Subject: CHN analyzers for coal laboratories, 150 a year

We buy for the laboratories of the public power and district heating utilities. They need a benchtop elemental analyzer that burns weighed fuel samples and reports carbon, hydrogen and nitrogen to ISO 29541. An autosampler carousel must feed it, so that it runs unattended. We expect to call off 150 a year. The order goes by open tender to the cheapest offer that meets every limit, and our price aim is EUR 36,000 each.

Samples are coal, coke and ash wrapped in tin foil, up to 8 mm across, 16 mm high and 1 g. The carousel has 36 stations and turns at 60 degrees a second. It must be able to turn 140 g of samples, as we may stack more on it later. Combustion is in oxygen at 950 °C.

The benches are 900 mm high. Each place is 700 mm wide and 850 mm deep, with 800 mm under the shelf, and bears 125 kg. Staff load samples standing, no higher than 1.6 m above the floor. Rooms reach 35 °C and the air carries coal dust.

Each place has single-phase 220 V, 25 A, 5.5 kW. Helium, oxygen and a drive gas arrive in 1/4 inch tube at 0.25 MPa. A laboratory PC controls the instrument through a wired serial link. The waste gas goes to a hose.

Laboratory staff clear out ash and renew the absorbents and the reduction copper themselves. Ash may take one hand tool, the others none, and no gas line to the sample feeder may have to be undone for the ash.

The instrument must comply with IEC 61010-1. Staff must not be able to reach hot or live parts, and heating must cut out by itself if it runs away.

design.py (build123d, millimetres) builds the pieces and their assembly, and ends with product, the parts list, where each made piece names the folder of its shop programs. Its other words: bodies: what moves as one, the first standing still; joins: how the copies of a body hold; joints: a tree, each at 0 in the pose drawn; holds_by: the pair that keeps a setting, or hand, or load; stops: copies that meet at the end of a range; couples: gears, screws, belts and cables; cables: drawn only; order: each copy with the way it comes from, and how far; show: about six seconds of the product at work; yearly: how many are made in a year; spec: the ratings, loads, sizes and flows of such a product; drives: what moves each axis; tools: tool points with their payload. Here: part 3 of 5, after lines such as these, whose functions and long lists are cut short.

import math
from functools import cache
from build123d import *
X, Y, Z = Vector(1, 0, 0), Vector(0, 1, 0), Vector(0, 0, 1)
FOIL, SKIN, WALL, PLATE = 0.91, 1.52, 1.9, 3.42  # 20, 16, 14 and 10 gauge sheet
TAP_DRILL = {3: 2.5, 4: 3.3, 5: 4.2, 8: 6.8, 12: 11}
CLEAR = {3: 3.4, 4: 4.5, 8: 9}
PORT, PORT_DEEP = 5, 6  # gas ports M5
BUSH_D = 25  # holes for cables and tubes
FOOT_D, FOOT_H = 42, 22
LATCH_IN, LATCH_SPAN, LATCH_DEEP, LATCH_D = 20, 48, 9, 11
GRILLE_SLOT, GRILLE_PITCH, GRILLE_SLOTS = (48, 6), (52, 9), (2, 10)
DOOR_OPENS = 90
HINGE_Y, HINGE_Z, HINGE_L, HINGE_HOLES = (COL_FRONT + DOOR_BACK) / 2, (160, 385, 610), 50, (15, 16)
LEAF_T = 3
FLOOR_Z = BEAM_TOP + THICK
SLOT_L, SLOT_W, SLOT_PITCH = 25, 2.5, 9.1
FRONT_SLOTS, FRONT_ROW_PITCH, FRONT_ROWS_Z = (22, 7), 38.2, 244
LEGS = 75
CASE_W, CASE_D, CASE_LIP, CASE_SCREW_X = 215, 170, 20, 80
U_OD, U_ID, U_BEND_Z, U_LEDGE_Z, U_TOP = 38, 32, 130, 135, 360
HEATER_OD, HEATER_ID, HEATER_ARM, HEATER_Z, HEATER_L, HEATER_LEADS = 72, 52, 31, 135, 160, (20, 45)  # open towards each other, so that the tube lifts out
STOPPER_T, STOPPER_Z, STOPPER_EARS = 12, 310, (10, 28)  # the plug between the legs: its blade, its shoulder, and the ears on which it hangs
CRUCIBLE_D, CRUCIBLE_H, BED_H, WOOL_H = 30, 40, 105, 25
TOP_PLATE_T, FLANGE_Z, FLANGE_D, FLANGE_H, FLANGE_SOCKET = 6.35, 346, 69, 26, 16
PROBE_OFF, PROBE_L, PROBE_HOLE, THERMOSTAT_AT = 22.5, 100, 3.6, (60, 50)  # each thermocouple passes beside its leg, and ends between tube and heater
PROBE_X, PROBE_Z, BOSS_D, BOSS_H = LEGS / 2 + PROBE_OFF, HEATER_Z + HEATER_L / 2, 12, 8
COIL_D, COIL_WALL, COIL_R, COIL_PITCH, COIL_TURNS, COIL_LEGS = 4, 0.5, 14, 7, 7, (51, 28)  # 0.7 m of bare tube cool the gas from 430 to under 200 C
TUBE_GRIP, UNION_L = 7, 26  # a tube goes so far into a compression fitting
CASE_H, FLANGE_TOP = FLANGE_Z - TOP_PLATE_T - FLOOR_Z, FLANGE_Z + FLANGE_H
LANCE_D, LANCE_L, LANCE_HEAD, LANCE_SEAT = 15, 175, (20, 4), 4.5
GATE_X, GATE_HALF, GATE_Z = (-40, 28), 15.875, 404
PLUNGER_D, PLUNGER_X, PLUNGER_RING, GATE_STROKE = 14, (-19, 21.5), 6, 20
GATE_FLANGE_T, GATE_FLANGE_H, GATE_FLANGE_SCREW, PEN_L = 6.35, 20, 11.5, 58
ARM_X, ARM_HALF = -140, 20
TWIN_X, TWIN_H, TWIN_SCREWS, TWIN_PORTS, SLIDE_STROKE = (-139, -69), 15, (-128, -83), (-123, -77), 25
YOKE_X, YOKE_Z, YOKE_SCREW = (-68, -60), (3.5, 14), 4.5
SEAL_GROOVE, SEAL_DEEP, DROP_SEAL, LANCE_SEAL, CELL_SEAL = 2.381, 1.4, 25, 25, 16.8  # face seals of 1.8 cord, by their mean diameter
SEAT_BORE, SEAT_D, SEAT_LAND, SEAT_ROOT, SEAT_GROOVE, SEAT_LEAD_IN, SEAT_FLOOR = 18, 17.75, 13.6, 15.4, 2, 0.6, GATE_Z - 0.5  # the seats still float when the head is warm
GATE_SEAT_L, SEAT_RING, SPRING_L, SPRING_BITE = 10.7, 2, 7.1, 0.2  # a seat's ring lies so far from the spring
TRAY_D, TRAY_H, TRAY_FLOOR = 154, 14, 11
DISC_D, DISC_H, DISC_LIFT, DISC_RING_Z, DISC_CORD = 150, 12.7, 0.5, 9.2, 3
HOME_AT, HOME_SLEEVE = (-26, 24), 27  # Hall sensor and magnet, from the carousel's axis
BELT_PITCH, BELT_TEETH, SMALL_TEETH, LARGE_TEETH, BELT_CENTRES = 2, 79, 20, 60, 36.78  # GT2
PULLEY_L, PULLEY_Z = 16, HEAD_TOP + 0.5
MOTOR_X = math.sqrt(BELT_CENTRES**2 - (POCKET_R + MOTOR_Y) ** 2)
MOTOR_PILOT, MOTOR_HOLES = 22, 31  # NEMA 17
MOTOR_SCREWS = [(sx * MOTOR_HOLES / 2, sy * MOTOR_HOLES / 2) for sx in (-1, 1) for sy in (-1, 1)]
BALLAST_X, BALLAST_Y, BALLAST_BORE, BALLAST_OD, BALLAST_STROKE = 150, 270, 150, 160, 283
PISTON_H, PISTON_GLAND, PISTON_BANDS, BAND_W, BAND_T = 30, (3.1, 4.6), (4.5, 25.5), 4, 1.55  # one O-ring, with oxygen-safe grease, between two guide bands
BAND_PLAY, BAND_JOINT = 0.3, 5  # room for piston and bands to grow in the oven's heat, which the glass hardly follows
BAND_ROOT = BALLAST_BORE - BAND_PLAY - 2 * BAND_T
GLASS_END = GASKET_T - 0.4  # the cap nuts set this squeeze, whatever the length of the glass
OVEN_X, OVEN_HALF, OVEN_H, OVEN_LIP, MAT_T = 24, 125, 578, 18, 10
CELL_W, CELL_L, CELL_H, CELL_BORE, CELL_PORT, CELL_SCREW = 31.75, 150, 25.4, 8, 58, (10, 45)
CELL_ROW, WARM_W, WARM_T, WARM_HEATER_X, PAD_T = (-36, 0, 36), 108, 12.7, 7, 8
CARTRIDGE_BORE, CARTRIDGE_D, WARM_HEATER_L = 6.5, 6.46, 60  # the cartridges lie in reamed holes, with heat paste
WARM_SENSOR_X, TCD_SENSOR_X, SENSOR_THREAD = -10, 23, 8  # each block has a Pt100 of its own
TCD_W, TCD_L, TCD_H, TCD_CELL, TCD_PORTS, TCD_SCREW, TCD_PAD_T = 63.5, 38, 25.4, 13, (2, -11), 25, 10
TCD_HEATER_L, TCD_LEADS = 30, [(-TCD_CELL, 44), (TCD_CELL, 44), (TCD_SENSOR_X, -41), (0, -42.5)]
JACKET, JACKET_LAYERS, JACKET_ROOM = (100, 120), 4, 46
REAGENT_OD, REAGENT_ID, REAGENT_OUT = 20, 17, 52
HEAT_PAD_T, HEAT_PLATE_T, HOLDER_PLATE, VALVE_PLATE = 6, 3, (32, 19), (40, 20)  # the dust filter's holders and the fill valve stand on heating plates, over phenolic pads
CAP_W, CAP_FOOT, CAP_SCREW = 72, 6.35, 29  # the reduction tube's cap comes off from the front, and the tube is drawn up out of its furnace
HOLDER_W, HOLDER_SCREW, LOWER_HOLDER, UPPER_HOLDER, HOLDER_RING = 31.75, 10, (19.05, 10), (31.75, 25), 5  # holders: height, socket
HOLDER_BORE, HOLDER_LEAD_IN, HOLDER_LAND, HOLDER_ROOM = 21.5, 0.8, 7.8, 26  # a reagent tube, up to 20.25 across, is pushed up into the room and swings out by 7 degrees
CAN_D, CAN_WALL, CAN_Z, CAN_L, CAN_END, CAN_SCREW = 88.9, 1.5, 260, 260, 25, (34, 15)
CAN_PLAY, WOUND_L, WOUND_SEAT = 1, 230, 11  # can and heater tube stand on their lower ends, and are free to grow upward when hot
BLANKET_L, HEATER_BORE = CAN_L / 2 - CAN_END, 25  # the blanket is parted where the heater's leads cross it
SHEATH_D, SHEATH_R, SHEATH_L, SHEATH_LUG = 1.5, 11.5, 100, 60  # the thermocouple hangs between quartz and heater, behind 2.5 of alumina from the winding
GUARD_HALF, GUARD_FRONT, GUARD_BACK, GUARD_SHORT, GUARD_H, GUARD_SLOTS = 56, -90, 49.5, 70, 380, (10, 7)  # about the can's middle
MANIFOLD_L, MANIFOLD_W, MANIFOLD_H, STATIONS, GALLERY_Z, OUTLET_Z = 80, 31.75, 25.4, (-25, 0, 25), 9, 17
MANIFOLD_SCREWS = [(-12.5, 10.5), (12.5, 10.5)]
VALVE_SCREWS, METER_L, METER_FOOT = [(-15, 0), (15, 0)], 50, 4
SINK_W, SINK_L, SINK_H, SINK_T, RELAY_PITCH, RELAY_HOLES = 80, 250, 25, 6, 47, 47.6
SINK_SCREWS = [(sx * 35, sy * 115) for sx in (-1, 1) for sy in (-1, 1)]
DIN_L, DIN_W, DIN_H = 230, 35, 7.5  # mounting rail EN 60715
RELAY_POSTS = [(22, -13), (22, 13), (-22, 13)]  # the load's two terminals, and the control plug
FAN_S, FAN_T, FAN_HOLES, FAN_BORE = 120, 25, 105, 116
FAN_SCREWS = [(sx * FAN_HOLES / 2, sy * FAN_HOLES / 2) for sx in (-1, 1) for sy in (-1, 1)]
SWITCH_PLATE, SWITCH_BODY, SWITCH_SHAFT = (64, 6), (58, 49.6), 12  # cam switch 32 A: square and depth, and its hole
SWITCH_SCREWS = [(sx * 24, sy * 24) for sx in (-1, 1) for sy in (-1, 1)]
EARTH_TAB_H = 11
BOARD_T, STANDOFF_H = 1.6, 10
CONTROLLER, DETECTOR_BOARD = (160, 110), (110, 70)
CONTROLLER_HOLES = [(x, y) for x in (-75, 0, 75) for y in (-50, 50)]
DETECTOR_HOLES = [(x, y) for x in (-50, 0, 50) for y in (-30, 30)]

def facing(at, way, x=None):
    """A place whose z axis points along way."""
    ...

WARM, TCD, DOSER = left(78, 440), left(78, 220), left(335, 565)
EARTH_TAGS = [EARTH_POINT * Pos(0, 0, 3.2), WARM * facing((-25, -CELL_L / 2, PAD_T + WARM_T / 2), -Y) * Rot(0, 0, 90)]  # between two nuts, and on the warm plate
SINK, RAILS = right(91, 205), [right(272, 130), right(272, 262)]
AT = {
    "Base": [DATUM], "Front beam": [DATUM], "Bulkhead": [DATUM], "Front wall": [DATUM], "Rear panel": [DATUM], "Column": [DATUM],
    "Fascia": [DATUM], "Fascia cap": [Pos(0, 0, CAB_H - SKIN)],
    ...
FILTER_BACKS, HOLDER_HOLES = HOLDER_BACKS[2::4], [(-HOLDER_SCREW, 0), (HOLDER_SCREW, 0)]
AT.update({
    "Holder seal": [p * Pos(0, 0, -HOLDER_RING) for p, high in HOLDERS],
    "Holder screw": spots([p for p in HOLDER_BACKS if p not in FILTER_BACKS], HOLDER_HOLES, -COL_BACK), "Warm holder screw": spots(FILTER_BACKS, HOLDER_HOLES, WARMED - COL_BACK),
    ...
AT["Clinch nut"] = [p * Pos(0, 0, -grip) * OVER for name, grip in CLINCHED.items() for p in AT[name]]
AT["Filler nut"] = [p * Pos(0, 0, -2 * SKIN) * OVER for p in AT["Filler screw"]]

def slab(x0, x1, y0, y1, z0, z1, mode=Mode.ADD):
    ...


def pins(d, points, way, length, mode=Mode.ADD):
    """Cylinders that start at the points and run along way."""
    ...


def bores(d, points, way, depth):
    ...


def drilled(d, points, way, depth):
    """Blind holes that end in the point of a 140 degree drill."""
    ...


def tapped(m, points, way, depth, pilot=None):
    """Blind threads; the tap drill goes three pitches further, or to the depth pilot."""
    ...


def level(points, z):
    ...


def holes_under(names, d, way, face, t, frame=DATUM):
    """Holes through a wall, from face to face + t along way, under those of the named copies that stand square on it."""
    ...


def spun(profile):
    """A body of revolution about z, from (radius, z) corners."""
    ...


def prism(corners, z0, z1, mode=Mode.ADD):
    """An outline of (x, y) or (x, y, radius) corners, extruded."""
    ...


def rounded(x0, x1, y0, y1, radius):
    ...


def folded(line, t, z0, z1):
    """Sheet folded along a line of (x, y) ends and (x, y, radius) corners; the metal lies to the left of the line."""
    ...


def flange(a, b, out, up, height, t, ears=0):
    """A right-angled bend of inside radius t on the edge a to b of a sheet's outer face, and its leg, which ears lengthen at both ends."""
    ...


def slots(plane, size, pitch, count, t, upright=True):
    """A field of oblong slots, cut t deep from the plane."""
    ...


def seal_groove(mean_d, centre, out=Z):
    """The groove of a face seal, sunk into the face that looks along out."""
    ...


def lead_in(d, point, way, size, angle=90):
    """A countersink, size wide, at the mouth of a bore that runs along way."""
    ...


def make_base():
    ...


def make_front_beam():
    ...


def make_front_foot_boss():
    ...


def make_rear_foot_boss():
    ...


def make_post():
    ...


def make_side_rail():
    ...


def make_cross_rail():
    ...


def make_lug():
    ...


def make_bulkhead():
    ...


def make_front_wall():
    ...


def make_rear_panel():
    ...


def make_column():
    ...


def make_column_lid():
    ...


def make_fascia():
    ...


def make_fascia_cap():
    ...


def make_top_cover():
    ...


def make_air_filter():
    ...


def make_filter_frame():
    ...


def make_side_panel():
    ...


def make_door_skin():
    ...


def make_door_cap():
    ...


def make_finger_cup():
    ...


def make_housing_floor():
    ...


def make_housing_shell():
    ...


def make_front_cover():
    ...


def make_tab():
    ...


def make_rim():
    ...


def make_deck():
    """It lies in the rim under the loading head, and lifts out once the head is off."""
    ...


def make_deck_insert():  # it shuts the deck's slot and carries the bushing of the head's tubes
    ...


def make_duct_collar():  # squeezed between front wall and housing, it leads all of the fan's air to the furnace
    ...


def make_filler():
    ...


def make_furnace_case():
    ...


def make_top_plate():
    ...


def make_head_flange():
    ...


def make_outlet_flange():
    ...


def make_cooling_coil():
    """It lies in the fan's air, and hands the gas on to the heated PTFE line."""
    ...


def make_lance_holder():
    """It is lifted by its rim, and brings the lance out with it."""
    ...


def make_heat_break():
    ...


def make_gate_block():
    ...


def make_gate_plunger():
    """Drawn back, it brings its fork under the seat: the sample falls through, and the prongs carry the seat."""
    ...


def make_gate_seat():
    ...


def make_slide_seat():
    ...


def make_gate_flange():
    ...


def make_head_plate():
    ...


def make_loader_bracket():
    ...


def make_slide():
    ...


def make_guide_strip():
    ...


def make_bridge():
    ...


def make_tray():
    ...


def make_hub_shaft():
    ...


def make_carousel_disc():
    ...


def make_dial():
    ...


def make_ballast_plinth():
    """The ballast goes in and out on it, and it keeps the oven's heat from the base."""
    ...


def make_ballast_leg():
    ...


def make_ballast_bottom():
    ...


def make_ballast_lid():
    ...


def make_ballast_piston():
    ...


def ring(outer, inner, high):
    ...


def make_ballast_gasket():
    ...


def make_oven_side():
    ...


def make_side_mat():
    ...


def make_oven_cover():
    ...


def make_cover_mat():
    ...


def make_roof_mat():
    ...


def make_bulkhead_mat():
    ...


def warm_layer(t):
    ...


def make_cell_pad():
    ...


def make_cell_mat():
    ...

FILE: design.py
def heated_hole(x, sensor_x, y, z, length):
    """The reamed hole of a cartridge behind its gland's thread, and the thread of the Pt100."""
    tapped(8, [(x, y, z)], Y, 8, pilot=10.5)
    bores(CARTRIDGE_BORE, [(x, y, z)], Y, length + 0.6)
    drilled(CARTRIDGE_BORE - 0.2, [(x, y, z)], Y, length + 1.4)
    tapped(5, [(sensor_x, y, z)], Y, SENSOR_THREAD + 1.5)


def make_warm_plate():
    with BuildPart() as plate:
        warm_layer(WARM_T)
        heated_hole(WARM_HEATER_X, WARM_SENSOR_X, -CELL_L / 2, WARM_T / 2, WARM_HEATER_L)
        tapped(4, [(AT["Warm plate"][0].inverse() * EARTH_TAGS[1]).position], Y, 8)
    return plate.part


def make_infrared_cell():
    with BuildPart() as cell:
        slab(-CELL_W / 2, CELL_W / 2, -CELL_L / 2, CELL_L / 2, 0, CELL_H)
        bores(CELL_BORE, [(0, -CELL_L / 2, CELL_H / 2)], Y, CELL_L)  # the light path
        for s in (-1, 1):
            tapped(12, [(0, s * CELL_L / 2, CELL_H / 2)], Y * -s, 8, pilot=10)
            seal_groove(CELL_SEAL, (0, s * CELL_L / 2, CELL_H / 2), Y * s)
        ports = [(0, s * CELL_PORT, CELL_H) for s in (-1, 1)]
        tapped(PORT, ports, -Z, PORT_DEEP, pilot=CELL_H / 2)
        bores(CLEAR[4], [(s * CELL_SCREW[0], s * CELL_SCREW[1], 0) for s in (-1, 1)], Z, CELL_H)
    return cell.part


def tcd_layer(t):
    slab(-TCD_W / 2, TCD_W / 2, -TCD_L / 2, TCD_L / 2, 0, t)
    bores(CLEAR[4], [(s * TCD_SCREW, 0, 0) for s in (-1, 1)], Z, t)


def make_tcd_pad():
    with BuildPart() as pad:
        tcd_layer(TCD_PAD_T)
    return pad.part


def make_tcd_block():
    with BuildPart() as block:
        tcd_layer(TCD_H)
        tapped(8, [(s * TCD_CELL, TCD_L / 2, TCD_H / 2) for s in (-1, 1)], -Y, 9, pilot=TCD_L - 5)  # measuring and reference cells
        heated_hole(0, TCD_SENSOR_X, -TCD_L / 2, TCD_H / 2, TCD_HEATER_L)  # the heater lies midway between them
        tapped(PORT, [(s * TCD_CELL, y, TCD_H) for s in (-1, 1) for y in TCD_PORTS], -Z, PORT_DEEP, pilot=TCD_H / 2)
    return block.part


def jacket_layer():
    x, y = JACKET[0] / 2, JACKET[1] / 2 - 2
    prism(rounded(-x, x, -y, y, 2), 0, MAT_T)


def make_tcd_jacket():
    with BuildPart() as jacket:
        jacket_layer()
        prism(rounded(-TCD_W / 2 - 0.2, TCD_W / 2 + 0.2, -JACKET_ROOM, JACKET_ROOM, 0.5), 0, MAT_T, Mode.SUBTRACT)
    return jacket.part


def make_tcd_lid():
    with BuildPart() as lid:
        jacket_layer()
        for x in (-TCD_CELL, TCD_CELL):  # for the fittings
            prism(rounded(x - 5, x + 5, TCD_PORTS[1] - 5, TCD_PORTS[0] + 5, 2), 0, MAT_T, Mode.SUBTRACT)
        bores(6, level(TCD_LEADS, 0), Z, MAT_T)
    return lid.part


def make_tcd_cover():
    x, y, top = JACKET[0] / 2, JACKET[1] / 2 - SKIN, (JACKET_LAYERS + 1) * MAT_T + SKIN
    with BuildPart() as cover:
        slab(-x, x, -y, y, top - SKIN, top)
        for s in (-1, 1):
            flange((-x, s * y, top), (x, s * y, top), Y * s, -Z, top - 2 * SKIN, SKIN)
            flange((-x, s * (y + SKIN), 2 * SKIN), (x, s * (y + SKIN), 2 * SKIN), -Z, Y * s, 19, SKIN)
        prism(rounded(-21, TCD_SENSOR_X + 5, -JACKET_ROOM - 3, JACKET_ROOM + 3, 4), top - SKIN, top, Mode.SUBTRACT)  # tubes and leads come through the foam here
        holes_under(["TCD cover screw"], CLEAR[4], Z, 0, SKIN, TCD)
    return cover.part


# ---------------------------------------------------------------- reduction furnace, holders, manifolds and electrics
def make_reduction_can():
    with BuildPart() as can:
        add(ring(CAN_D, CAN_D - 2 * CAN_WALL, CAN_L - CAN_PLAY))
        bores(16, [(0, 0, CAN_L / 2)], -Y, CAN_D)
    return can.part


def make_can_bracket():
    half, front, edge = GUARD_HALF - FOIL - 0.6, GUARD_FRONT + 2 * SKIN, REAGENT_OUT - 2 * SKIN
    with BuildPart() as bracket:  # it also shuts one end of the guard
        prism([(-half, front, 3), (half, front, 3), (half, edge), (-half, edge)], -SKIN, 0)
        flange((-half, edge, 0), (half, edge, 0), Y, -Z, CAN_SCREW[1] + 8, SKIN)
        flange((-15, front, 0), (15, front, 0), -Y, -Z, CAN_SCREW[1] + 8, SKIN)
        bores(CLEAR[4], [(0, GUARD_FRONT, -CAN_SCREW[1])], Y, SKIN)
        bores(HEATER_BORE + 1, [(0, 0, 0)], -Z, SKIN)
        bores(CLEAR[4], [(0, -SHEATH_LUG, 0)], -Z, SKIN)  # for the thermocouple's lug
        bores(CLEAR[4], [(s * CAN_SCREW[0], REAGENT_OUT, -CAN_SCREW[1]) for s in (-1, 1)], -Y, SKIN)
    return bracket.part


def make_furnace_guard():
    x, y = GUARD_HALF, GUARD_FRONT - FOIL
    middle = (y + GUARD_BACK) / 2
    with BuildPart() as guard:  # keeps hands off the hot can and its socket
        folded([(-x, y + GUARD_SHORT), (-x, y, 3), (x, y, 3), (x, GUARD_BACK)], FOIL, -GUARD_H / 2, GUARD_H / 2)  # its short leg lies along the column's wall
        for at, across, out in (((0, y, 0), X, -Y), ((x, middle, 0), Y, X)):
            slots(Plane(origin=at, x_dir=across, z_dir=out), (SLOT_L, SLOT_W), (SLOT_PITCH, FRONT_ROW_PITCH), GUARD_SLOTS, FOIL)
        holes_under(["Guard screw"], CLEAR[4], Y, y, FOIL, AT["Furnace guard"][0])
    return guard.part


def tube_socket(high, socket):
    bores(HOLDER_BORE, [(0, 0, 0)], -Z, socket)
    lead_in(HOLDER_BORE, (0, 0, 0), -Z, HOLDER_LEAD_IN)
    bores(REAGENT_OD + 3.4, [(0, 0, 1.3 - HOLDER_RING)], -Z, 2.6)  # for an O-ring 20 x 2
    bores(PORT, [(0, 0, -high)], Z, high)


def tube_holder(high, socket, room=None):
    half = HOLDER_W / 2
    with BuildPart() as holder:
        slab(-half, half, -half, REAGENT_OUT, -high, 0)
        tube_socket(high, socket)
        if room:
            bores(room, [(0, 0, -socket)], Z, socket - HOLDER_LAND)
        tapped(4, [(s * HOLDER_SCREW, REAGENT_OUT, -high / 2) for s in (-1, 1)], -Y, 10)
    return holder.part


def make_lower_holder():
    return tube_holder(*LOWER_HOLDER)


def make_upper_holder():
    return tube_holder(*UPPER_HOLDER, HOLDER_ROOM)


def drilled_plate(size, t, holes):
    with BuildPart() as plate:
        prism(rounded(-size[0] / 2, size[0] / 2, -size[1] / 2, size[1] / 2, 1), 0, t)
        bores(CLEAR[4], level(holes, 0), Z, t)
    return plate.part


def make_holder_pad():
    return drilled_plate(HOLDER_PLATE, HEAT_PAD_T, HOLDER_HOLES)


def make_valve_pad():
    return drilled_plate(VALVE_PLATE, HEAT_PAD_T, VALVE_SCREWS)


def cap_outline():
    x, wing, foot = HOLDER_W / 2, CAP_W / 2, REAGENT_OUT - CAP_FOOT
    return [(-x, -x, 2), (x, -x, 2), (x, foot, 6), (wing, foot, 1), (wing, REAGENT_OUT, 1), (-wing, REAGENT_OUT, 1), (-wing, foot, 1), (-x, foot, 6)]


def make_tube_cap():
    high = LOWER_HOLDER[0]
    with BuildPart() as cap:
        prism(cap_outline(), -high, 0)
        tube_socket(*LOWER_HOLDER)
        bores(CLEAR[4], [(s * CAP_SCREW, REAGENT_OUT, -high / 2) for s in (-1, 1)], -Y, CAP_FOOT)
    return cap.part


def make_manifold():
    x, y = MANIFOLD_L / 2, MANIFOLD_W / 2
    with BuildPart() as block:
        slab(-x, x, -y, y, 0, MANIFOLD_H)
        bores(TAP_DRILL[PORT], [(-x, 0, GALLERY_Z)], X, MANIFOLD_L)  # the supply gallery
        for s in (-1, 1):
            bores(PORT, [(s * x, 0, GALLERY_Z)], X * -s, PORT_DEEP)
        tapped(PORT, [(k, 0, MANIFOLD_H) for k in STATIONS], -Z, PORT_DEEP)
        drilled(3, [(k, 0, MANIFOLD_H) for k in STATIONS], -Z, MANIFOLD_H - GALLERY_Z)  # each valve's stud is its inlet
        drilled(2, [(k, -7, MANIFOLD_H) for k in STATIONS], -Z, MANIFOLD_H - OUTLET_Z)  # and this its outlet
        tapped(PORT, [(k, -y, OUTLET_Z) for k in STATIONS], Y, PORT_DEEP, pilot=10.5)
        bores(CLEAR[4], level(MANIFOLD_SCREWS, 0), Z, MANIFOLD_H)
    return block.part

def sink_section():
    """Corners (x, z) of the extrusion: a plate on two ribs, with five fins between them."""
    x, under = SINK_W / 2, SINK_H - SINK_T
    fins = [corner for k in range(-2, 3) for corner in ((9 * k - 1, under), (9 * k - 1, 0), (9 * k + 1, 0), (9 * k + 1, under))]
    return [(-x, 0), (10 - x, 0), (10 - x, under), *fins, (x - 10, under), (x - 10, 0), (x, 0), (x, SINK_H), (-x, SINK_H)]


def make_heat_sink():
    with BuildPart() as sink:
        with BuildSketch(Plane.XZ):
            Polygon(*sink_section(), align=None)
        extrude(amount=SINK_L / 2, both=True)
        bores(CLEAR[4], level(SINK_SCREWS, 0), Z, SINK_H)
        holes_under(["Relay screw"], 4, Z, SINK_H - SINK_T, SINK_T, SINK)
    return sink.part


def bare_board(size, holes):
    with BuildPart() as board:
        slab(-size[0] / 2, size[0] / 2, -size[1] / 2, size[1] / 2, 0, BOARD_T)
        bores(3.2, level(holes, 0), Z, BOARD_T)
    return board.part


def make_controller_board():
    return bare_board(CONTROLLER, CONTROLLER_HOLES)


def make_detector_board():
    return bare_board(DETECTOR_BOARD, DETECTOR_HOLES)


# ---------------------------------------------------------------- bought: fasteners and seals
O = [(0, 0, 0)]


def hexagon(flats, z0, z1, mode=Mode.ADD):
    with BuildSketch(Plane.XY.offset(z0)) as section:
        RegularPolygon(flats / 2, 6, major_radius=False)
    extrude(section.sketch, amount=z1 - z0, mode=mode)


def stack(*steps):
    """Coaxial cylinders (d, z0, z1)."""
    for d, z0, z1 in steps:
        pins(d, [(0, 0, z0)], Z, z1 - z0)


def solid(*steps):
    with BuildPart() as part:
        stack(*steps)
    return part.part


@cache
def cap_screw(m, length):  # ISO 4762
    head, key = {3: (5.5, 2.5), 4: (7, 3), 8: (13, 6)}[m]
    with BuildPart() as screw:
        spun([(0, -length), (0.38 * m, -length), (m / 2, 0.12 * m - length), (m / 2, 0), (head / 2, 0), (head / 2, 0.9 * m), (head / 2 - 0.1 * m, m), (0, m)])
        hexagon(key, 0.45 * m, m, Mode.SUBTRACT)
    return screw.part


@cache
def button_screw(m, length):  # ISO 7380
    r, high, key = 0.95 * m, 0.55 * m, {3: 2, 4: 2.5}[m]
    with BuildPart() as screw:
        spun([(0, -length), (0.38 * m, -length), (m / 2, 0.12 * m - length), (m / 2, 0), (r, 0), (r, 0.15 * high), (0.85 * r, 0.55 * high), (0.5 * r, high), (0, high)])
        hexagon(key, 0.4 * high, high, Mode.SUBTRACT)
    return screw.part


@cache
def make_sunk_screw():  # ISO 10642 M4 x 10
    with BuildPart() as screw:
        spun([(0, -10), (1.6, -10), (2, -9.6), (2, -2.48), (4.48, 0), (0, 0)])
        hexagon(2.5, -1.8, 0, Mode.SUBTRACT)
    return screw.part


@cache
def make_thumb_screw():  # DIN 464 M4 x 12
    return solid((4, -12, 0), (8, 0, 6), (16, 6, 9.5))


def set_screw(m, length):  # ISO 4026
    with BuildPart() as screw:
        stack((m, -length, 0))
        hexagon(m / 2, -m / 2, 0, Mode.SUBTRACT)
    return screw.part


@cache
def nut(m, flats, high):
    with BuildPart() as part:
        hexagon(flats, 0, high)
        bores(m, O, Z, high)
    return part.part


@cache
def round_nut(m, *steps):
    with BuildPart() as part:
        stack(*steps)
        bores(m, [(0, 0, steps[0][1])], Z, steps[-1][2] - steps[0][1])
    return part.part


def make_lock_nut():  # ISO 10511 M4
    with BuildPart() as part:
        hexagon(7, 0, 3.2)
        stack((6.4, 3.2, 5))
        bores(4, O, Z, 5)
    return part.part


def make_cap_nut():  # DIN 1587 M8
    with BuildPart() as part:
        hexagon(13, 0, 6.4)
        stack((12.3, 6.4, 9.85))
        with Locations((0, 0, 9.85)):
            Sphere(6.15, arc_size1=0, align=(Align.CENTER, Align.CENTER, Align.MIN))
        bores(8, O, Z, 9.6)
    return part.part


def o_ring(bore, cord):
    with BuildPart() as seal:
        Torus((bore + cord) / 2, cord / 2)
    return seal.part


def make_seat_spring():
    """11.4 long when free, it presses into both seats."""
    length, rows, strip = SPRING_L + 2 * SPRING_BITE, 5, 0.25
    pitch = length / (rows + 1)
    with BuildPart() as spring:
        add(ring(SEAT_BORE - 0.6, SEAT_BORE - 4, length))
        for k in range(1, rows + 1):
            for angle in (45 * k, 45 * k + 90):
                with BuildSketch(Plane(origin=(0, 0, k * pitch), x_dir=Y.rotate(Axis.Z, angle), z_dir=X.rotate(Axis.Z, angle))):
                    Polygon((-4.6, 0), (0, strip - pitch), (4.6, 0), (0, pitch - strip))
                extrude(amount=SEAT_BORE, both=True, mode=Mode.SUBTRACT)
    return spring.part


def make_guide_band():
    with BuildPart() as band:
        add(ring(BAND_ROOT + 2 * BAND_T, BAND_ROOT, BAND_W))
        slab(0, BALLAST_BORE, -BAND_JOINT / 2, BAND_JOINT / 2, 0, BAND_W, Mode.SUBTRACT)  # its joint
    return band.part


def make_standoff():
    with BuildPart() as post:
        hexagon(5.5, 0, STANDOFF_H)
        stack((3, -6, 0))
        bores(3, [(0, 0, STANDOFF_H)], -Z, 7)
    return post.part


def make_foot():
    with BuildPart() as foot:
        spun([(0, -FOOT_H), (FOOT_D / 2 - 3, -FOOT_H), (FOOT_D / 2 - 0.5, 3 - FOOT_H), (FOOT_D / 2, 0), (4, 0), (4, 16), (0, 16)])
    return foot.part


def make_latch_retainer():
    with BuildPart() as body:
        prism(rounded(-29, 29, -8, 8, 4), -LATCH_DEEP, 0)
        bores(LATCH_D + 0.4, O, -Z, 4 - SKIN)
        bores(5.4, O, -Z, LATCH_DEEP)
        bores(3, [(s * LATCH_SPAN / 2, 0, 0) for s in (-1, 1)], -Z, 7)
    return body.part


def make_latch_stud():
    with BuildPart() as stud:
        stack((5, -16, -4), (LATCH_D, -4, 0.3))
        slab(-6, 6, -0.7, 0.7, -1.3, 1, Mode.SUBTRACT)
    return stud.part


def hinge_leaf(side, knuckles):
    slab(SKIN, SKIN + LEAF_T, side * 3.4, side * 22, -HINGE_L / 2, HINGE_L / 2)
    for z0, z1 in knuckles:
        stack((6, z0, z1))
        slab(SKIN, 3, 0, side * 4, z0, z1)
    bores(3, [(0, side * HINGE_HOLES[0], s * HINGE_HOLES[1]) for s in (-1, 1)], X, 6)


def make_hinge_fixed_leaf():
    knuckles = [(-HINGE_L / 2, -10), (10, HINGE_L / 2)]
    with BuildPart() as leaf:
        hinge_leaf(1, knuckles)
        stack((3, -HINGE_L / 2, HINGE_L / 2))
        with Locations(Rot(0, 0, 270 - DOOR_OPENS)):  # the heels on which the open door stops
            for z0, z1 in knuckles:
                slab(0, 8, -2, 0, z0, z1)
    return leaf.part


def make_hinge_moving_leaf():
    with BuildPart() as leaf:
        hinge_leaf(-1, [(-10, 9.8)])
        bores(3.1, [(0, 0, -10)], Z, 20)
    return leaf.part


def make_bushing():
    with BuildPart() as bush:
        spun([(10.5, -7), (12, -7), (12.55, -6), (12.55, 0), (14, 0), (14, 1.5), (10.5, 1.5)])
    return bush.part


def make_blanking_plug():
    r, catch = BUSH_D / 2 - 0.1, -WALL - 0.1
    with BuildPart() as plug:  # four barbed fingers snap behind the sheet
        spun([(0, 0), (r - 0.8, 0), (r - 0.8, -7), (r - 0.2, -7), (r + 0.5, catch - 0.5), (r + 0.5, catch), (r, catch), (r, 0), (14, 0), (14, 1.5), (0, 1.5)])
        slab(-14, 14, -3, 3, -7, 0, Mode.SUBTRACT)
        slab(-3, 3, -14, 14, -7, 0, Mode.SUBTRACT)
    return plug.part


def make_tube_grommet():
    with BuildPart() as grommet:
        spun([(0, -7), (12, -7), (12.55, -6), (12.55, 0), (14, 0), (14, 1.5), (0, 1.5)])
        bores(5.2, [(x, y, -7) for x in (-5, 5) for y in (-5, 5)], Z, 9)
    return grommet.part


def make_earth_tab():
    with BuildPart() as tab:
        stack((8, 0, 0.8))
        slab(-3.15, 3.15, -0.4, 0.4, 0, EARTH_TAB_H)
    return tab.part


def make_earth_tag():
    with BuildPart() as tag:
        prism(rounded(-5, 5, -5, 12, 2), 0, 1)
        pins(5, [(0, 8, 2.5)], Y, 10)
        bores(4.3, O, Z, 1)
    return tag.part


# ---------------------------------------------------------------- bought: furnaces and glass
def make_insulation_block(ported=False):
    x, z = CASE_W / 2 - WALL - 0.3, -FLOOR_Z
    legs = [(s * LEGS / 2, 0) for s in (-1, 1)]
    with BuildPart() as block:
        prism([(-x, WALL + 0.3 - CASE_D / 2, 3), (x, WALL + 0.3 - CASE_D / 2, 3), (x, 0), (-x, 0)], 0, CASE_H - 3)
        with BuildSketch(Plane.XY.offset(z + U_BEND_Z)):  # the shaft in which the tube is lowered
            SlotCenterToCenter(LEGS, U_OD + 1)
        extrude(amount=CASE_H, mode=Mode.SUBTRACT)
        with BuildSketch(Plane.XZ):  # the room of its bend
            with Locations((0, z + U_BEND_Z)):
                Circle((LEGS + U_OD) / 2 + 0.1)
                Rectangle(CASE_W, CASE_W, align=(Align.CENTER, Align.MIN), mode=Mode.SUBTRACT)
        extrude(amount=U_OD / 2 + 0.5, mode=Mode.SUBTRACT)
        slab(-STOPPER_EARS[0] - 0.3, STOPPER_EARS[0] + 0.3, -STOPPER_EARS[1] - 0.3, 0, z + STOPPER_Z, CASE_H, Mode.SUBTRACT)
        bores(HEATER_OD + 0.6, level(legs, z + HEATER_Z), Z, HEATER_L + 0.5)
        for s in (-1, 1):
            slab(s * (LEGS / 2 - HEATER_ARM - 0.3), s * LEGS / 2, -HEATER_OD / 2 - 0.3, 0, z + HEATER_Z, z + HEATER_Z + HEATER_L + 0.5, Mode.SUBTRACT)
            bores(8, [(s * LEGS / 2, 0, z + HEATER_Z + k) for k in HEATER_LEADS], X * s, CASE_W)
            slab(s * CASE_SCREW_X - 6, s * CASE_SCREW_X + 6, -CASE_D / 2, 18 - CASE_D / 2, CASE_H - 8, CASE_H, Mode.SUBTRACT)  # room for a nut
        if ported:  # for the thermocouples
            bores(PROBE_HOLE, [(s * PROBE_X, 0, z + PROBE_Z) for s in (-1, 1)], -Y, CASE_D)
    return block.part


def make_furnace_plug():
    (x, y), top = STOPPER_EARS, FLANGE_Z - 1
    with BuildPart() as plug:  # it shuts the shaft and the top plate's slot, and parts the two zones
        slab(7.5 - LEGS / 2, LEGS / 2 - 7.5, -U_OD / 2, U_OD / 2, STOPPER_Z, top)
        slab(-x, x, -y, y, STOPPER_Z, top)
        bores(U_OD + 1, [(s * LEGS / 2, 0, STOPPER_Z) for s in (-1, 1)], Z, CASE_H)
        slab(-STOPPER_T / 2, STOPPER_T / 2, -U_OD / 2, U_OD / 2, HEATER_Z, STOPPER_Z)
    return plug.part


def make_combustion_tube():
    with BuildPart() as tube:
        with BuildSketch(Plane.XY.offset(U_BEND_Z)):
            with Locations((LEGS / 2, 0)):
                Circle(U_OD / 2)
                Circle(U_ID / 2, mode=Mode.SUBTRACT)
        revolve(axis=Axis((0, 0, U_BEND_Z), Y), revolution_arc=180)
        legs = [(s * LEGS / 2, 0) for s in (-1, 1)]
        pins(U_OD, level(legs, U_BEND_Z), Z, U_TOP - U_BEND_Z)
        bores(U_ID, level(legs, U_LEDGE_Z), Z, U_TOP)
        bores(U_ID - 8, level(legs, U_BEND_Z), Z, U_TOP)  # a ledge carries crucibles and packing
    return tube.part


def make_furnace_heater():
    """Its wire is embedded, and passes 5 clear of two lined ports; the thermocouple takes the front one."""
    with BuildPart() as heater:
        with BuildSketch():
            with Locations((-HEATER_ARM, 0)):
                SlotCenterToCenter(2 * HEATER_ARM, HEATER_OD)
                SlotCenterToCenter(2 * HEATER_ARM, HEATER_ID, mode=Mode.SUBTRACT)
                Rectangle(2 * HEATER_OD, 2 * HEATER_OD, align=(Align.MAX, Align.CENTER), mode=Mode.SUBTRACT)
        extrude(amount=HEATER_L)
        pins(6, [(HEATER_OD / 2 - 3, 0, z) for z in HEATER_LEADS], X, 47)  # beaded leads
        bores(PROBE_HOLE, [(PROBE_OFF, -HEATER_OD / 2, HEATER_L / 2)], Y, HEATER_OD)
    return heater.part


def make_crucible():
    with BuildPart() as cup:
        stack((CRUCIBLE_D, 0, CRUCIBLE_H))
        bores(CRUCIBLE_D - 6, [(0, 0, 4)], Z, CRUCIBLE_H)
    return cup.part


def make_lance():
    with BuildPart() as lance:
        spun([(5.8, -LANCE_L), (LANCE_D / 2, -LANCE_L), (LANCE_D / 2, -LANCE_HEAD[1]), (LANCE_HEAD[0] / 2, -LANCE_HEAD[1]), (LANCE_HEAD[0] / 2, 0), (8, 0), (5.8, -LANCE_HEAD[1])])
    return lance.part


def gland_probe(d, length):
    """A sheathed probe or heater on an M8 gland."""
    with BuildPart() as probe:
        stack((d, -length, 0), (8, -6, 0), (6, 5, 14))
        hexagon(11, 0, 5)
    return probe.part


def make_reduction_thermocouple():
    with BuildPart() as probe:  # an angled sheath, and the lug on its sleeve
        with BuildLine() as way:
            FilletPolyline((0, -SHEATH_R, -SHEATH_L), (0, -SHEATH_R, 3.5), (0, -32, 3.5), radius=5)
        with BuildSketch(Plane(origin=way.line @ 0)) as section:
            Circle(SHEATH_D / 2)
        sweep(section.sketch, way.line)
        pins(6, [(0, -30, 3.5)], -Y, 22)
        prism(rounded(-5, 5, -SHEATH_LUG - 6, -40, 2), 0, 1)
        bores(CLEAR[4], [(0, -SHEATH_LUG, 0)], Z, 1)
    return probe.part


def make_block_sensor():
    with BuildPart() as sensor:
        stack((5, -SENSOR_THREAD, 0), (4, 5, 12))
        hexagon(8, 0, 5)
    return sensor.part


def make_end_insulator():
    with BuildPart() as plug:
        add(ring(CAN_D - 2 * CAN_WALL - 0.4, REAGENT_OD + 2, CAN_END))
        chamfer(plug.edges().group_by(Axis.Z)[0].sort_by(SortBy.RADIUS)[-1], 4)  # clears the root of the can's weld
        bores(30.4, [(0, 0, CAN_END)], -Z, WOUND_SEAT)
        bores(3, [(0, -SHEATH_R, 0)], Z, CAN_END)  # the notch for the thermocouple
    return plug.part


def make_reduction_blanket():
    with BuildPart() as sleeve:
        add(ring(CAN_D - 2 * CAN_WALL - 0.4, 33.4, BLANKET_L))
        bores(14, [(0, 0, BLANKET_L)], -Y, CAN_D)  # the notch for the heater's leads
    return sleeve.part


def make_heater_socket():
    with BuildPart() as socket:  # the heater's own leads are threaded through it, and are clamped outside
        stack((15.9, -1.6, 0), (20, 0, 18))
    return socket.part


def make_probe_boss():
    with BuildPart() as boss:
        stack((BOSS_D - 0.1, -1.6, 0), (BOSS_D + 3, 0, BOSS_H))
        bores(8, [(0, 0, 0)], Z, BOSS_H)
        bores(3.2, [(0, 0, 0)], -Z, 1.6)
    return boss.part


def make_reduction_heater():
    with BuildPart() as heater:  # the winding lies closer at both ends
        stack((30, 0, WOUND_L), (33, 20, 55), (32, 60, WOUND_L - 60), (33, WOUND_L - 55, WOUND_L - 20))
        bores(HEATER_BORE, O, Z, WOUND_L)
    return heater.part


# ---------------------------------------------------------------- bought: drives
def make_stepper_motor():
    with BuildPart() as motor:
        slab(-21.15, 21.15, -21.15, 21.15, -20, 0)
        chamfer(motor.edges().filter_by(Axis.Z), 4.5)
        stack((MOTOR_PILOT, 0, 2))
        bores(5.1, [(0, 0, 2)], -Z, 19)
        bores(3, level(MOTOR_SCREWS, 0), -Z, 4.5)
        slab(-27, -21.15, -8, 8, -19, -11)  # keyed socket
    return motor.part


def make_motor_shaft():
    with BuildPart() as shaft:
        stack((5, -17, 22))
        slab(-3, 3, 2, 3, 7, 22, Mode.SUBTRACT)
    return shaft.part


BELT_R1, BELT_R2 = (teeth * BELT_PITCH / (2 * math.pi) for teeth in (LARGE_TEETH, SMALL_TEETH))
BELT_LEAN = math.asin((BELT_R1 - BELT_R2) / BELT_CENTRES)
BELT_RUN, BELT_HEADING = BELT_CENTRES * math.cos(BELT_LEAN), math.acos(MOTOR_X / BELT_CENTRES)


def pulley(teeth, bore, hub, screw, lead):
    """A GT2 pulley whose first groove lies lead along the belt from where the belt's upper run touches."""
    r = teeth * BELT_PITCH / (2 * math.pi)
    with BuildPart() as wheel:
        stack((hub, 0, 7), (2 * r + 3.5, 7, 8), (2 * r + 3.5, 15, PULLEY_L))
        with BuildSketch(Plane.XY.offset(8)):
            Circle(r - 0.26)
            with PolarLocations(r - 0.26, teeth, start_angle=math.degrees(BELT_HEADING + math.pi / 2 - BELT_LEAN - lead / r)):
                Rectangle(1.5, 1.3, mode=Mode.SUBTRACT)
        extrude(amount=7)
        bores(bore, O, Z, PULLEY_L)
        bores(screw, [(0, 0, 3.5)], Y, hub)
    return wheel.part


def belt_point(s, out):
    """The point s along the pitch line, clockwise from the top of the large pulley, and out from that line."""
    wrap = BELT_R2 * (math.pi - 2 * BELT_LEAN)
    small, large = min(max(s - BELT_RUN, 0), wrap), max(s - 2 * BELT_RUN - wrap, 0)
    angle = math.pi / 2 - BELT_LEAN - small / BELT_R2 - large / BELT_R1
    share = min(s / BELT_RUN, 1) - min(max((s - BELT_RUN - wrap) / BELT_RUN, 0), 1)
    r = BELT_R1 + (BELT_R2 - BELT_R1) * share + out
    return BELT_CENTRES * share + r * math.cos(angle), r * math.sin(angle)


def make_belt():
    tooth = [(-0.62, -0.25), (-0.35, -0.9), (0.35, -0.9), (0.62, -0.25)]
    with BuildPart() as belt:
        with BuildSketch():
            Polygon(*[belt_point(k * BELT_PITCH / 2, 0.4) for k in range(2 * BELT_TEETH)][::-1], align=None)
            Polygon(*[belt_point((k + 0.5) * BELT_PITCH + u, h) for k in range(BELT_TEETH) for u, h in tooth][::-1], align=None, mode=Mode.SUBTRACT)
        extrude(amount=3, both=True)
    return belt.part


TWIN_BORE, TWIN_PITCH, TWIN_PISTON = 10, 20, (-115, -108)


def make_slide_cylinder():
    half, bore_axes = ARM_HALF - 0.5, [(s * TWIN_PITCH / 2, TWIN_H / 2) for s in (-1, 1)]
    with BuildPart() as body:
        slab(*TWIN_X, -half, half, 0, TWIN_H)
        chamfer(body.edges().filter_by(Axis.X), 0.7)
        slab(*TWIN_X, -half + 5, -half + 6.5, TWIN_H - 1, TWIN_H, Mode.SUBTRACT)  # grooves for reed switches
        slab(*TWIN_X, half - 6.5, half - 5, TWIN_H - 1, TWIN_H, Mode.SUBTRACT)
        bores(TWIN_BORE, [(TWIN_PISTON[0], y, z) for y, z in bore_axes], X, TWIN_PISTON[1] - TWIN_PISTON[0] + SLIDE_STROKE)
        bores(6.1, [(TWIN_X[1], y, z) for y, z in bore_axes], -X, 20)
        bores(5, [(-131, -half, TWIN_H / 2)], Y, 4)
        bores(3, [(-111, -half, TWIN_H / 2)], Y, 3)
        bores(PORT, [(x, half, TWIN_H / 2) for x in TWIN_PORTS], -Y, 5)
        bores(3, [(x, 0, 0) for x in TWIN_SCREWS], Z, 6)
    return body.part


def make_slide_rods():
    ends = [(TWIN_PISTON[0], s * TWIN_PITCH / 2, TWIN_H / 2) for s in (-1, 1)]
    screws = [(sum(YOKE_X) / 2, s * YOKE_SCREW, YOKE_Z[1]) for s in (-1, 1)]
    with BuildPart() as rods:
        slab(*YOKE_X, 1 - ARM_HALF, ARM_HALF - 1, *YOKE_Z)
        pins(6, ends, X, YOKE_X[0] - TWIN_PISTON[0])
        pins(TWIN_BORE - 0.1, ends, X, TWIN_PISTON[1] - TWIN_PISTON[0])
        bores(CLEAR[3], screws, -Z, TWIN_H)
        bores(6, screws, -Z, 3.5)
    return rods.part


PEN_ROD, PEN_BARB = PLUNGER_X[0] - GATE_X[0] + GATE_FLANGE_T, X.rotate(Axis.Z, 150)


def make_gate_cylinder():
    with BuildPart() as body:
        stack((8, -6, 0), (12, 0, 9), (11, 9, PEN_L - 9), (12, PEN_L - 9, PEN_L))
        pins(3, [(0, 0, 5)], PEN_BARB, 11)  # barb of the front port
        bores(10, [(0, 0, 9)], Z, GATE_STROKE + 6)
        bores(4.1, [(0, 0, -6)], Z, 15)
        bores(PORT, [(0, 0, PEN_L)], -Z, 6)
    return body.part


def make_dosing_valve():
    with BuildPart() as valve:
        slab(-22, 22, -45, 45, 0, 3)
        stack((42, 3, 55), (34, 75, 100))  # air actuator and valve head
        pins(6, [(0, s * 13, 55) for s in (-1, 1)], Z, 20)
        pins(5, [(0, 0, 30)], -Y, 27)  # air port
        for a in range(0, 360, 60):  # six ports
            pins(6, [(0, 0, 88)], Vector(math.cos(math.radians(a)), math.sin(math.radians(a))), 25)
        bores(6.1, [(0, 0, 35)], Z, 55)
        bores(CLEAR[4], [(0, -38, 0), (0, 38, 0)], Z, 3)
    return valve.part


def make_dosing_rotor():
    with BuildPart() as rotor:
        stack((6, 35, 90), (14, 58, 72))
        slab(0, 11, -1.5, 1.5, 62, 68)  # the flag that shows its position
    return rotor.part


def make_dosing_loop():
    """Nine turns of 1/8 inch tube with a bore of 2.1 hold 5.3 ml."""
    with BuildPart() as loop:
        with Locations(*[(0, 0, 108 + 3 * k) for k in range(9)]):
            Torus(26.6, 1.6)
        pins(3.2, [(s * 26.6, 0, 86) for s in (-1, 1)], Z, 22)
        with Locations(*[facing((s * 25, 0, 88), X * s) for s in (-1, 1)]):
            Cylinder(3, 5, align=(Align.CENTER, Align.CENTER, Align.MIN))
    return loop.part


# ---------------------------------------------------------------- bought: gas parts
@cache
def make_fitting():
    with BuildPart() as fitting:
        stack((PORT, -4, 0), (7, 4, 6))
        hexagon(8, 0, 4)
        hexagon(8, 6, 12)
        bores(2.5, [(0, 0, -4)], Z, 16)
        bores(4, [(0, 0, 12)], -Z, 6)
    return fitting.part


def make_tee():
    with BuildPart() as tee:
        add(make_fitting())
        pins(6.6, [(0, 3, 7.5)], Y, 8)
        bores(2.5, [(0, 0, 7.5)], Y, 11)
    return tee.part


@cache
def make_elbow():
    with BuildPart() as elbow:
        stack((PORT, -4, 0), (7, 3, 12))
        hexagon(8, 0, 3)
        pins(6.6, [(0, 0, 8)], X, 11)
        bores(2.5, [(0, 0, -4)], Z, 13)
        bores(4, [(0, 0, 8)], X, 11)
    return elbow.part


def make_coil_union():
    with BuildPart() as union:
        stack((7, 0, UNION_L))
        for z0, z1 in ((0, 8), (UNION_L / 2 - 2, UNION_L / 2 + 2), (UNION_L - 8, UNION_L)):  # two nuts, and the body's flats
            hexagon(10, z0, z1)
        bores(2.5, O, Z, UNION_L)
        bores(COIL_D, [(0, 0, z) for z in (0, UNION_L - TUBE_GRIP)], Z, TUBE_GRIP)
    return union.part


def screw_in(d, length, thread=PORT, deep=4):
    """A round unit on a threaded nose."""
    return solid((thread, -deep, 0), (d, 0, length - 3), (d / 2, length - 3, length))


def line_unit(top_d, top):
    with BuildPart() as unit:
        slab(-20, 20, -10, 10, 0, 3)
        slab(-10, 10, -10, 10, 3, 20)
        stack((top_d, 20, top))
        pins(7, [(0, -17, 12)], Y, 34)
        bores(CLEAR[4], level(VALVE_SCREWS, 0), Z, 3)
    return unit.part


def make_helium_meter():
    with BuildPart() as meter:
        slab(-20, 20, -10, 10, 0, METER_FOOT)
        slab(-10, 10, 7 - METER_L / 2, METER_L / 2 - 7, 0, 36)
        pins(7, [(0, -METER_L / 2, 12)], Y, METER_L)
        bores(CLEAR[4], level(VALVE_SCREWS, 0), Z, METER_FOOT)
    return meter.part


def make_inlet_regulator():
    with BuildPart() as regulator:
        stack((7, -20, -12), (16, -12, 0), (38, 0, 30), (14, 30, 36), (30, 36, 52))
        pins(11, [(0, 0, 14)], -Y, 34)  # inlet for 1/4 inch tube
        bores(6.35, [(0, -34, 14)], Y, 10)
    return regulator.part


def make_vent_port():
    with BuildPart() as union:
        stack((16, -12, 0), (19, 0, 5), (8, 5, 22))
        bores(4, [(s * 4, 0, -12) for s in (-1, 1)], Z, 14)
        bores(5, O, Z, 22)
    return union.part


def make_ballast_glass():
    r, bore, length = BALLAST_OD / 2, BALLAST_BORE / 2, PISTON_H + BALLAST_STROKE - 2 * GLASS_END
    with BuildPart() as glass:  # its ends are ground flat, with a lead-in for the piston's rings
        spun([(bore + 1, 0), (r, 0), (r, length), (bore + 1, length), (bore, length - 2), (bore, 2)])
    return glass.part


def make_wire_encoder():
    with BuildPart() as encoder:
        stack((8, -10, 0), (16, 0, 4))
        prism(rounded(-20, 20, -20, 20, 5), 4, 46)
        bores(2, [(0, 0, -10)], Z, 20)
    return encoder.part


# ---------------------------------------------------------------- bought: electrics
def make_fan():
    with BuildPart() as fan:
        prism(rounded(-FAN_S / 2, FAN_S / 2, -FAN_S / 2, FAN_S / 2, 6), 0, FAN_T)
        bores(FAN_BORE, O, Z, FAN_T)
        stack((42, 0, FAN_T - 2))
        slab(-FAN_S / 2, FAN_S / 2, -2, 2, 0, 3)
        slab(-2, 2, -FAN_S / 2, FAN_S / 2, 0, 3)
        with Locations(*[Rot(0, 0, k * 360 / 7) * Pos(37, 0, 13) * Rot(35, 0, 0) for k in range(7)]):
            Box(38, 24, 1.5)
        bores(4.3, level(FAN_SCREWS, 0), Z, FAN_T)
    return fan.part


def make_intake_filter():
    with BuildPart() as frame:
        prism(rounded(-FAN_S / 2, FAN_S / 2, -FAN_S / 2, FAN_S / 2, 6), 0, 2)
        with BuildSketch():
            with GridLocations(GRILLE_PITCH[0], GRILLE_PITCH[0], 2, 2):
                RectangleRounded(GRILLE_SLOT[0] + 1, GRILLE_SLOT[0] + 1, 2)
        extrude(amount=2, mode=Mode.SUBTRACT)
    return frame.part


def flanged_box(size, flange_size, holes):
    with BuildPart() as unit:
        prism(rounded(-size[0] / 2, size[0] / 2, -size[1] / 2, size[1] / 2, 2), 0, size[2])
        slab(-flange_size[0] / 2, flange_size[0] / 2, -flange_size[1] / 2, flange_size[1] / 2, 0, 3)
        bores(CLEAR[4], level(holes, 0), Z, 3)
    return unit.part


def make_solid_state_relay():
    holes = [(s * RELAY_HOLES / 2, 0) for s in (-1, 1)]
    with BuildPart() as relay:
        slab(-30, 30, -22.5, 22.5, 0, 20)
        pins(8, level(RELAY_POSTS, 20), Z, 3)
        bores(10, level(holes, 3), Z, 20)
        bores(CLEAR[4], level(holes, 0), Z, 3)
    return relay.part


def make_mounting_rail():
    with BuildPart() as rail:
        slab(-DIN_L / 2, DIN_L / 2, -13.5, 13.5, 0, DIN_H)
        slab(-DIN_L / 2, DIN_L / 2, -DIN_W / 2, DIN_W / 2, DIN_H - 1, DIN_H)
        slab(-DIN_L / 2, DIN_L / 2, -12.5, 12.5, 1, DIN_H, Mode.SUBTRACT)
        bores(CLEAR[4], [(s * (DIN_L / 2 - 8), 0, 0) for s in (-1, 1)], Z, 1)
    return rail.part


def rail_unit(wide, high, deep, shoulder):
    """A unit that clips on the mounting rail; its terminals lie on the two shoulders."""
    with BuildPart() as unit:
        slab(-wide / 2, wide / 2, -high / 2, high / 2, 4.5, shoulder)
        slab(-wide / 2, wide / 2, 20 - high / 2, high / 2 - 20, shoulder, deep)
        slab(-wide, wide, -15.5, 15.5, 0, DIN_H, Mode.SUBTRACT)
        slab(-wide, wide, -DIN_W / 2, DIN_W / 2, DIN_H - 1, DIN_H, Mode.SUBTRACT)
    return unit.part


def make_cover_switch():
    with BuildPart() as switch:
        slab(-3, 9, 8, 46, 0, 22)
        slab(-14, -3, 18, 46, 0, 3)
        pins(5, [(3, 0, 14)], Y, 8)
        bores(CLEAR[4], [(-9, 24, 0), (-9, 40, 0)], Z, 3)
    return switch.part


def make_main_switch():
    half, deep = SWITCH_BODY[0] / 2, SWITCH_BODY[1]
    with BuildPart() as body:
        prism(rounded(-half, half, -half, half, 4), -SKIN - deep, -SKIN)
        bores(8, O, -Z, 9)
        bores(4, level(SWITCH_SCREWS, -SKIN), -Z, 12)
    return body.part


def make_main_switch_plate():
    half, t = SWITCH_PLATE[0] / 2, SWITCH_PLATE[1]
    with BuildPart() as plate:
        prism(rounded(-half, half, -half, half, 3), 0, t)
        bores(8, O, Z, t)
        bores(CLEAR[4], level(SWITCH_SCREWS, 0), Z, t)
        bores(8.2, level(SWITCH_SCREWS, t), -Z, 2.5)
    return plate.part


def make_main_switch_knob():
    t = SWITCH_PLATE[1]
    with BuildPart() as knob:
        stack((7.8, -8, t), (38, t, t + 3))
        prism(rounded(-5, 5, -22, 22, 4), t + 3, t + 26)
    return knob.part


def make_cord_gland():
    with BuildPart() as gland:
        stack((25, -10, 0), (26, 7, 14), (29, 14, 30))
        hexagon(30, 0, 7)
        bores(13, [(0, 0, -10)], Z, 40)
    return gland.part


def make_carousel_lid():
    """It rests on the disc's rim, is centred by its skirt, and turns with the disc."""
    r, skirt, room = TRAY_D / 2, DISC_D / 2 + 0.3, DISC_D / 2 - 3
    with BuildPart() as lid:
        spun([(0, 6), (room, 6), (room, 0), (skirt, 0), (skirt, -1.5), (r, -1.5), (r, 9), (10, 9), (10, 21), (0, 21)])
    return lid.part


def make_home_sensor():
    with BuildPart() as sensor:
        stack((5, 0, TRAY_FLOOR - 0.5), (4, -HOME_SLEEVE, -3))
        hexagon(8, -3, 0)
    return sensor.part


# ---------------------------------------------------------------- assembly
def placed(name, piece):
    return [place * piece for place in AT[name]]


if __name__ == "__main__":
    assembly = Compound(children=[
        *placed("Base", make_base()),  # Base
        *placed("Front beam", make_front_beam()),  # Front beam
        *placed("Bulkhead", make_bulkhead()),  # Bulkhead
        *placed("Front wall", make_front_wall()),  # Front wall
        *placed("Rear panel", make_rear_panel()),  # Rear panel
        *placed("Column", make_column()),  # Column
        *placed("Column lid", make_column_lid()),  # Column lid
        *placed("Fascia", make_fascia()),  # Fascia
        *placed("Fascia cap", make_fascia_cap()),  # Fascia cap
        *placed("Lug", make_lug()),  # Lug
        *placed("Top cover", make_top_cover()),  # Top cover
        *placed("Side panel", make_side_panel()),  # Side panel
        *placed("Door skin", make_door_skin()),  # Door skin
        *placed("Door cap", make_door_cap()),  # Door cap
        *placed("Housing floor", make_housing_floor()),  # Housing floor
        *placed("Housing shell", make_housing_shell()),  # Housing shell
        *placed("Front cover", make_front_cover()),  # Front cover
        *placed("Tab", make_tab()),  # Tab
        *placed("Oven side", make_oven_side()),  # Oven side
        *placed("Front foot boss", make_front_foot_boss()),  # Front foot boss
        *placed("Rear foot boss", make_rear_foot_boss()),  # Rear foot boss
        *placed("Post", make_post()),  # Post
        *placed("Side rail", make_side_rail()),  # Side rail
        *placed("Cross rail", make_cross_rail()),  # Cross rail
        *placed("Air filter", make_air_filter()),  # Air filter
        *placed("Filter frame", make_filter_frame()),  # Filter frame
        *placed("Furnace guard", make_furnace_guard()),  # Furnace guard
        *placed("Finger cup", make_finger_cup()),  # Finger cup
        *placed("Rim", make_rim()),  # Rim
        *placed("Deck", make_deck()),  # Deck
        *placed("Deck insert", make_deck_insert()),  # Deck insert
        *placed("Duct collar", make_duct_collar()),  # Duct collar
        *placed("Filler", make_filler()),  # Filler
        *placed("Furnace case", make_furnace_case()),  # Furnace case
        *placed("Top plate", make_top_plate()),  # Top plate
        *placed("Gate plunger", make_gate_plunger()),  # Gate plunger
        *placed("Lance holder", make_lance_holder()),  # Lance holder
        *placed("Heat break", make_heat_break()),  # Heat break
        *placed("Loader bracket", make_loader_bracket()),  # Loader bracket
        *placed("Guide strip", make_guide_strip()),  # Guide strip
        *placed("Hub shaft", make_hub_shaft()),  # Hub shaft
        *placed("Dial", make_dial()),  # Dial
        *placed("Ballast gasket", make_ballast_gasket()),  # Ballast gasket
        *placed("Oven cover", make_oven_cover()),  # Oven cover
        *placed("TCD cover", make_tcd_cover()),  # TCD cover
        *placed("Cell pad", make_cell_pad()),  # Cell pad
        *placed("TCD pad", make_tcd_pad()),  # TCD pad
        *placed("Ballast plinth", make_ballast_plinth()),  # Ballast plinth
        *placed("Infrared cell", make_infrared_cell()),  # Infrared cell
        *placed("TCD block", make_tcd_block()),  # TCD block
        *placed("Reduction can", make_reduction_can()),  # Reduction can
        *placed("Can bracket", make_can_bracket()),  # Can bracket
        *placed("Heat sink", make_heat_sink()),  # Heat sink
        *placed("Controller board", make_controller_board()),  # Controller board
        *placed("Detector board", make_detector_board()),  # Detector board
        *placed("Side mat", make_side_mat()),  # Side mat

        *placed("Cover mat", make_cover_mat()),  # Cover mat
        *placed("Roof mat", make_roof_mat()),  # Roof mat
        *placed("Bulkhead mat", make_bulkhead_mat()),  # Bulkhead mat
        *placed("TCD jacket", make_tcd_jacket()),  # TCD jacket
        *placed("TCD lid", make_tcd_lid()),  # TCD lid
        *placed("Head flange", make_head_flange()),  # Head flange
        *placed("Outlet flange", make_outlet_flange()),  # Outlet flange
        *placed("Gate block", make_gate_block()),  # Gate block
        *placed("Gate flange", make_gate_flange()),  # Gate flange
        *placed("Head plate", make_head_plate()),  # Head plate
        *placed("Slide", make_slide()),  # Slide
        *placed("Bridge", make_bridge()),  # Bridge
        *placed("Tray", make_tray()),  # Tray
        *placed("Carousel disc", make_carousel_disc()),  # Carousel disc
        *placed("Ballast leg", make_ballast_leg()),  # Ballast leg
        *placed("Ballast bottom", make_ballast_bottom()),  # Ballast bottom
        *placed("Ballast lid", make_ballast_lid()),  # Ballast lid
        *placed("Ballast piston", make_ballast_piston()),  # Ballast piston
        *placed("Warm plate", make_warm_plate()),  # Warm plate
        *placed("Lower holder", make_lower_holder()),  # Lower holder
        *placed("Upper holder", make_upper_holder()),  # Upper holder
        *placed("Tube cap", make_tube_cap()),  # Tube cap
        *placed("Manifold", make_manifold()),  # Manifold
        *placed("Gate seat", make_gate_seat()),  # Gate seat
        *placed("Slide seat", make_slide_seat()),  # Slide seat
        *placed("Cooling coil", make_cooling_coil()),  # Cooling coil
        *placed("Cell mat", make_cell_mat()),  # Cell mat
        *placed("Holder pad", make_holder_pad()),  # Holder pad
        *placed("Valve pad", make_valve_pad()),  # Valve pad
        *placed("Case screw", cap_screw(4, 6)),  # Case screw
        *placed("Oven screw", cap_screw(4, 6)),  # Oven screw
        *placed("Rail screw", cap_screw(4, 6)),  # Rail screw
        *placed("TCD cover screw", cap_screw(4, 6)),  # TCD cover screw
        *placed("Relay screw", cap_screw(4, 8)),  # Relay screw
        *placed("Cover peg", cap_screw(4, 8)),  # Cover peg
        *placed("Earth screw", cap_screw(4, 8)),  # Earth screw
        *placed("Unit screw", cap_screw(4, 8)),  # Unit screw
        *placed("Switch screw", cap_screw(4, 8)),  # Switch screw
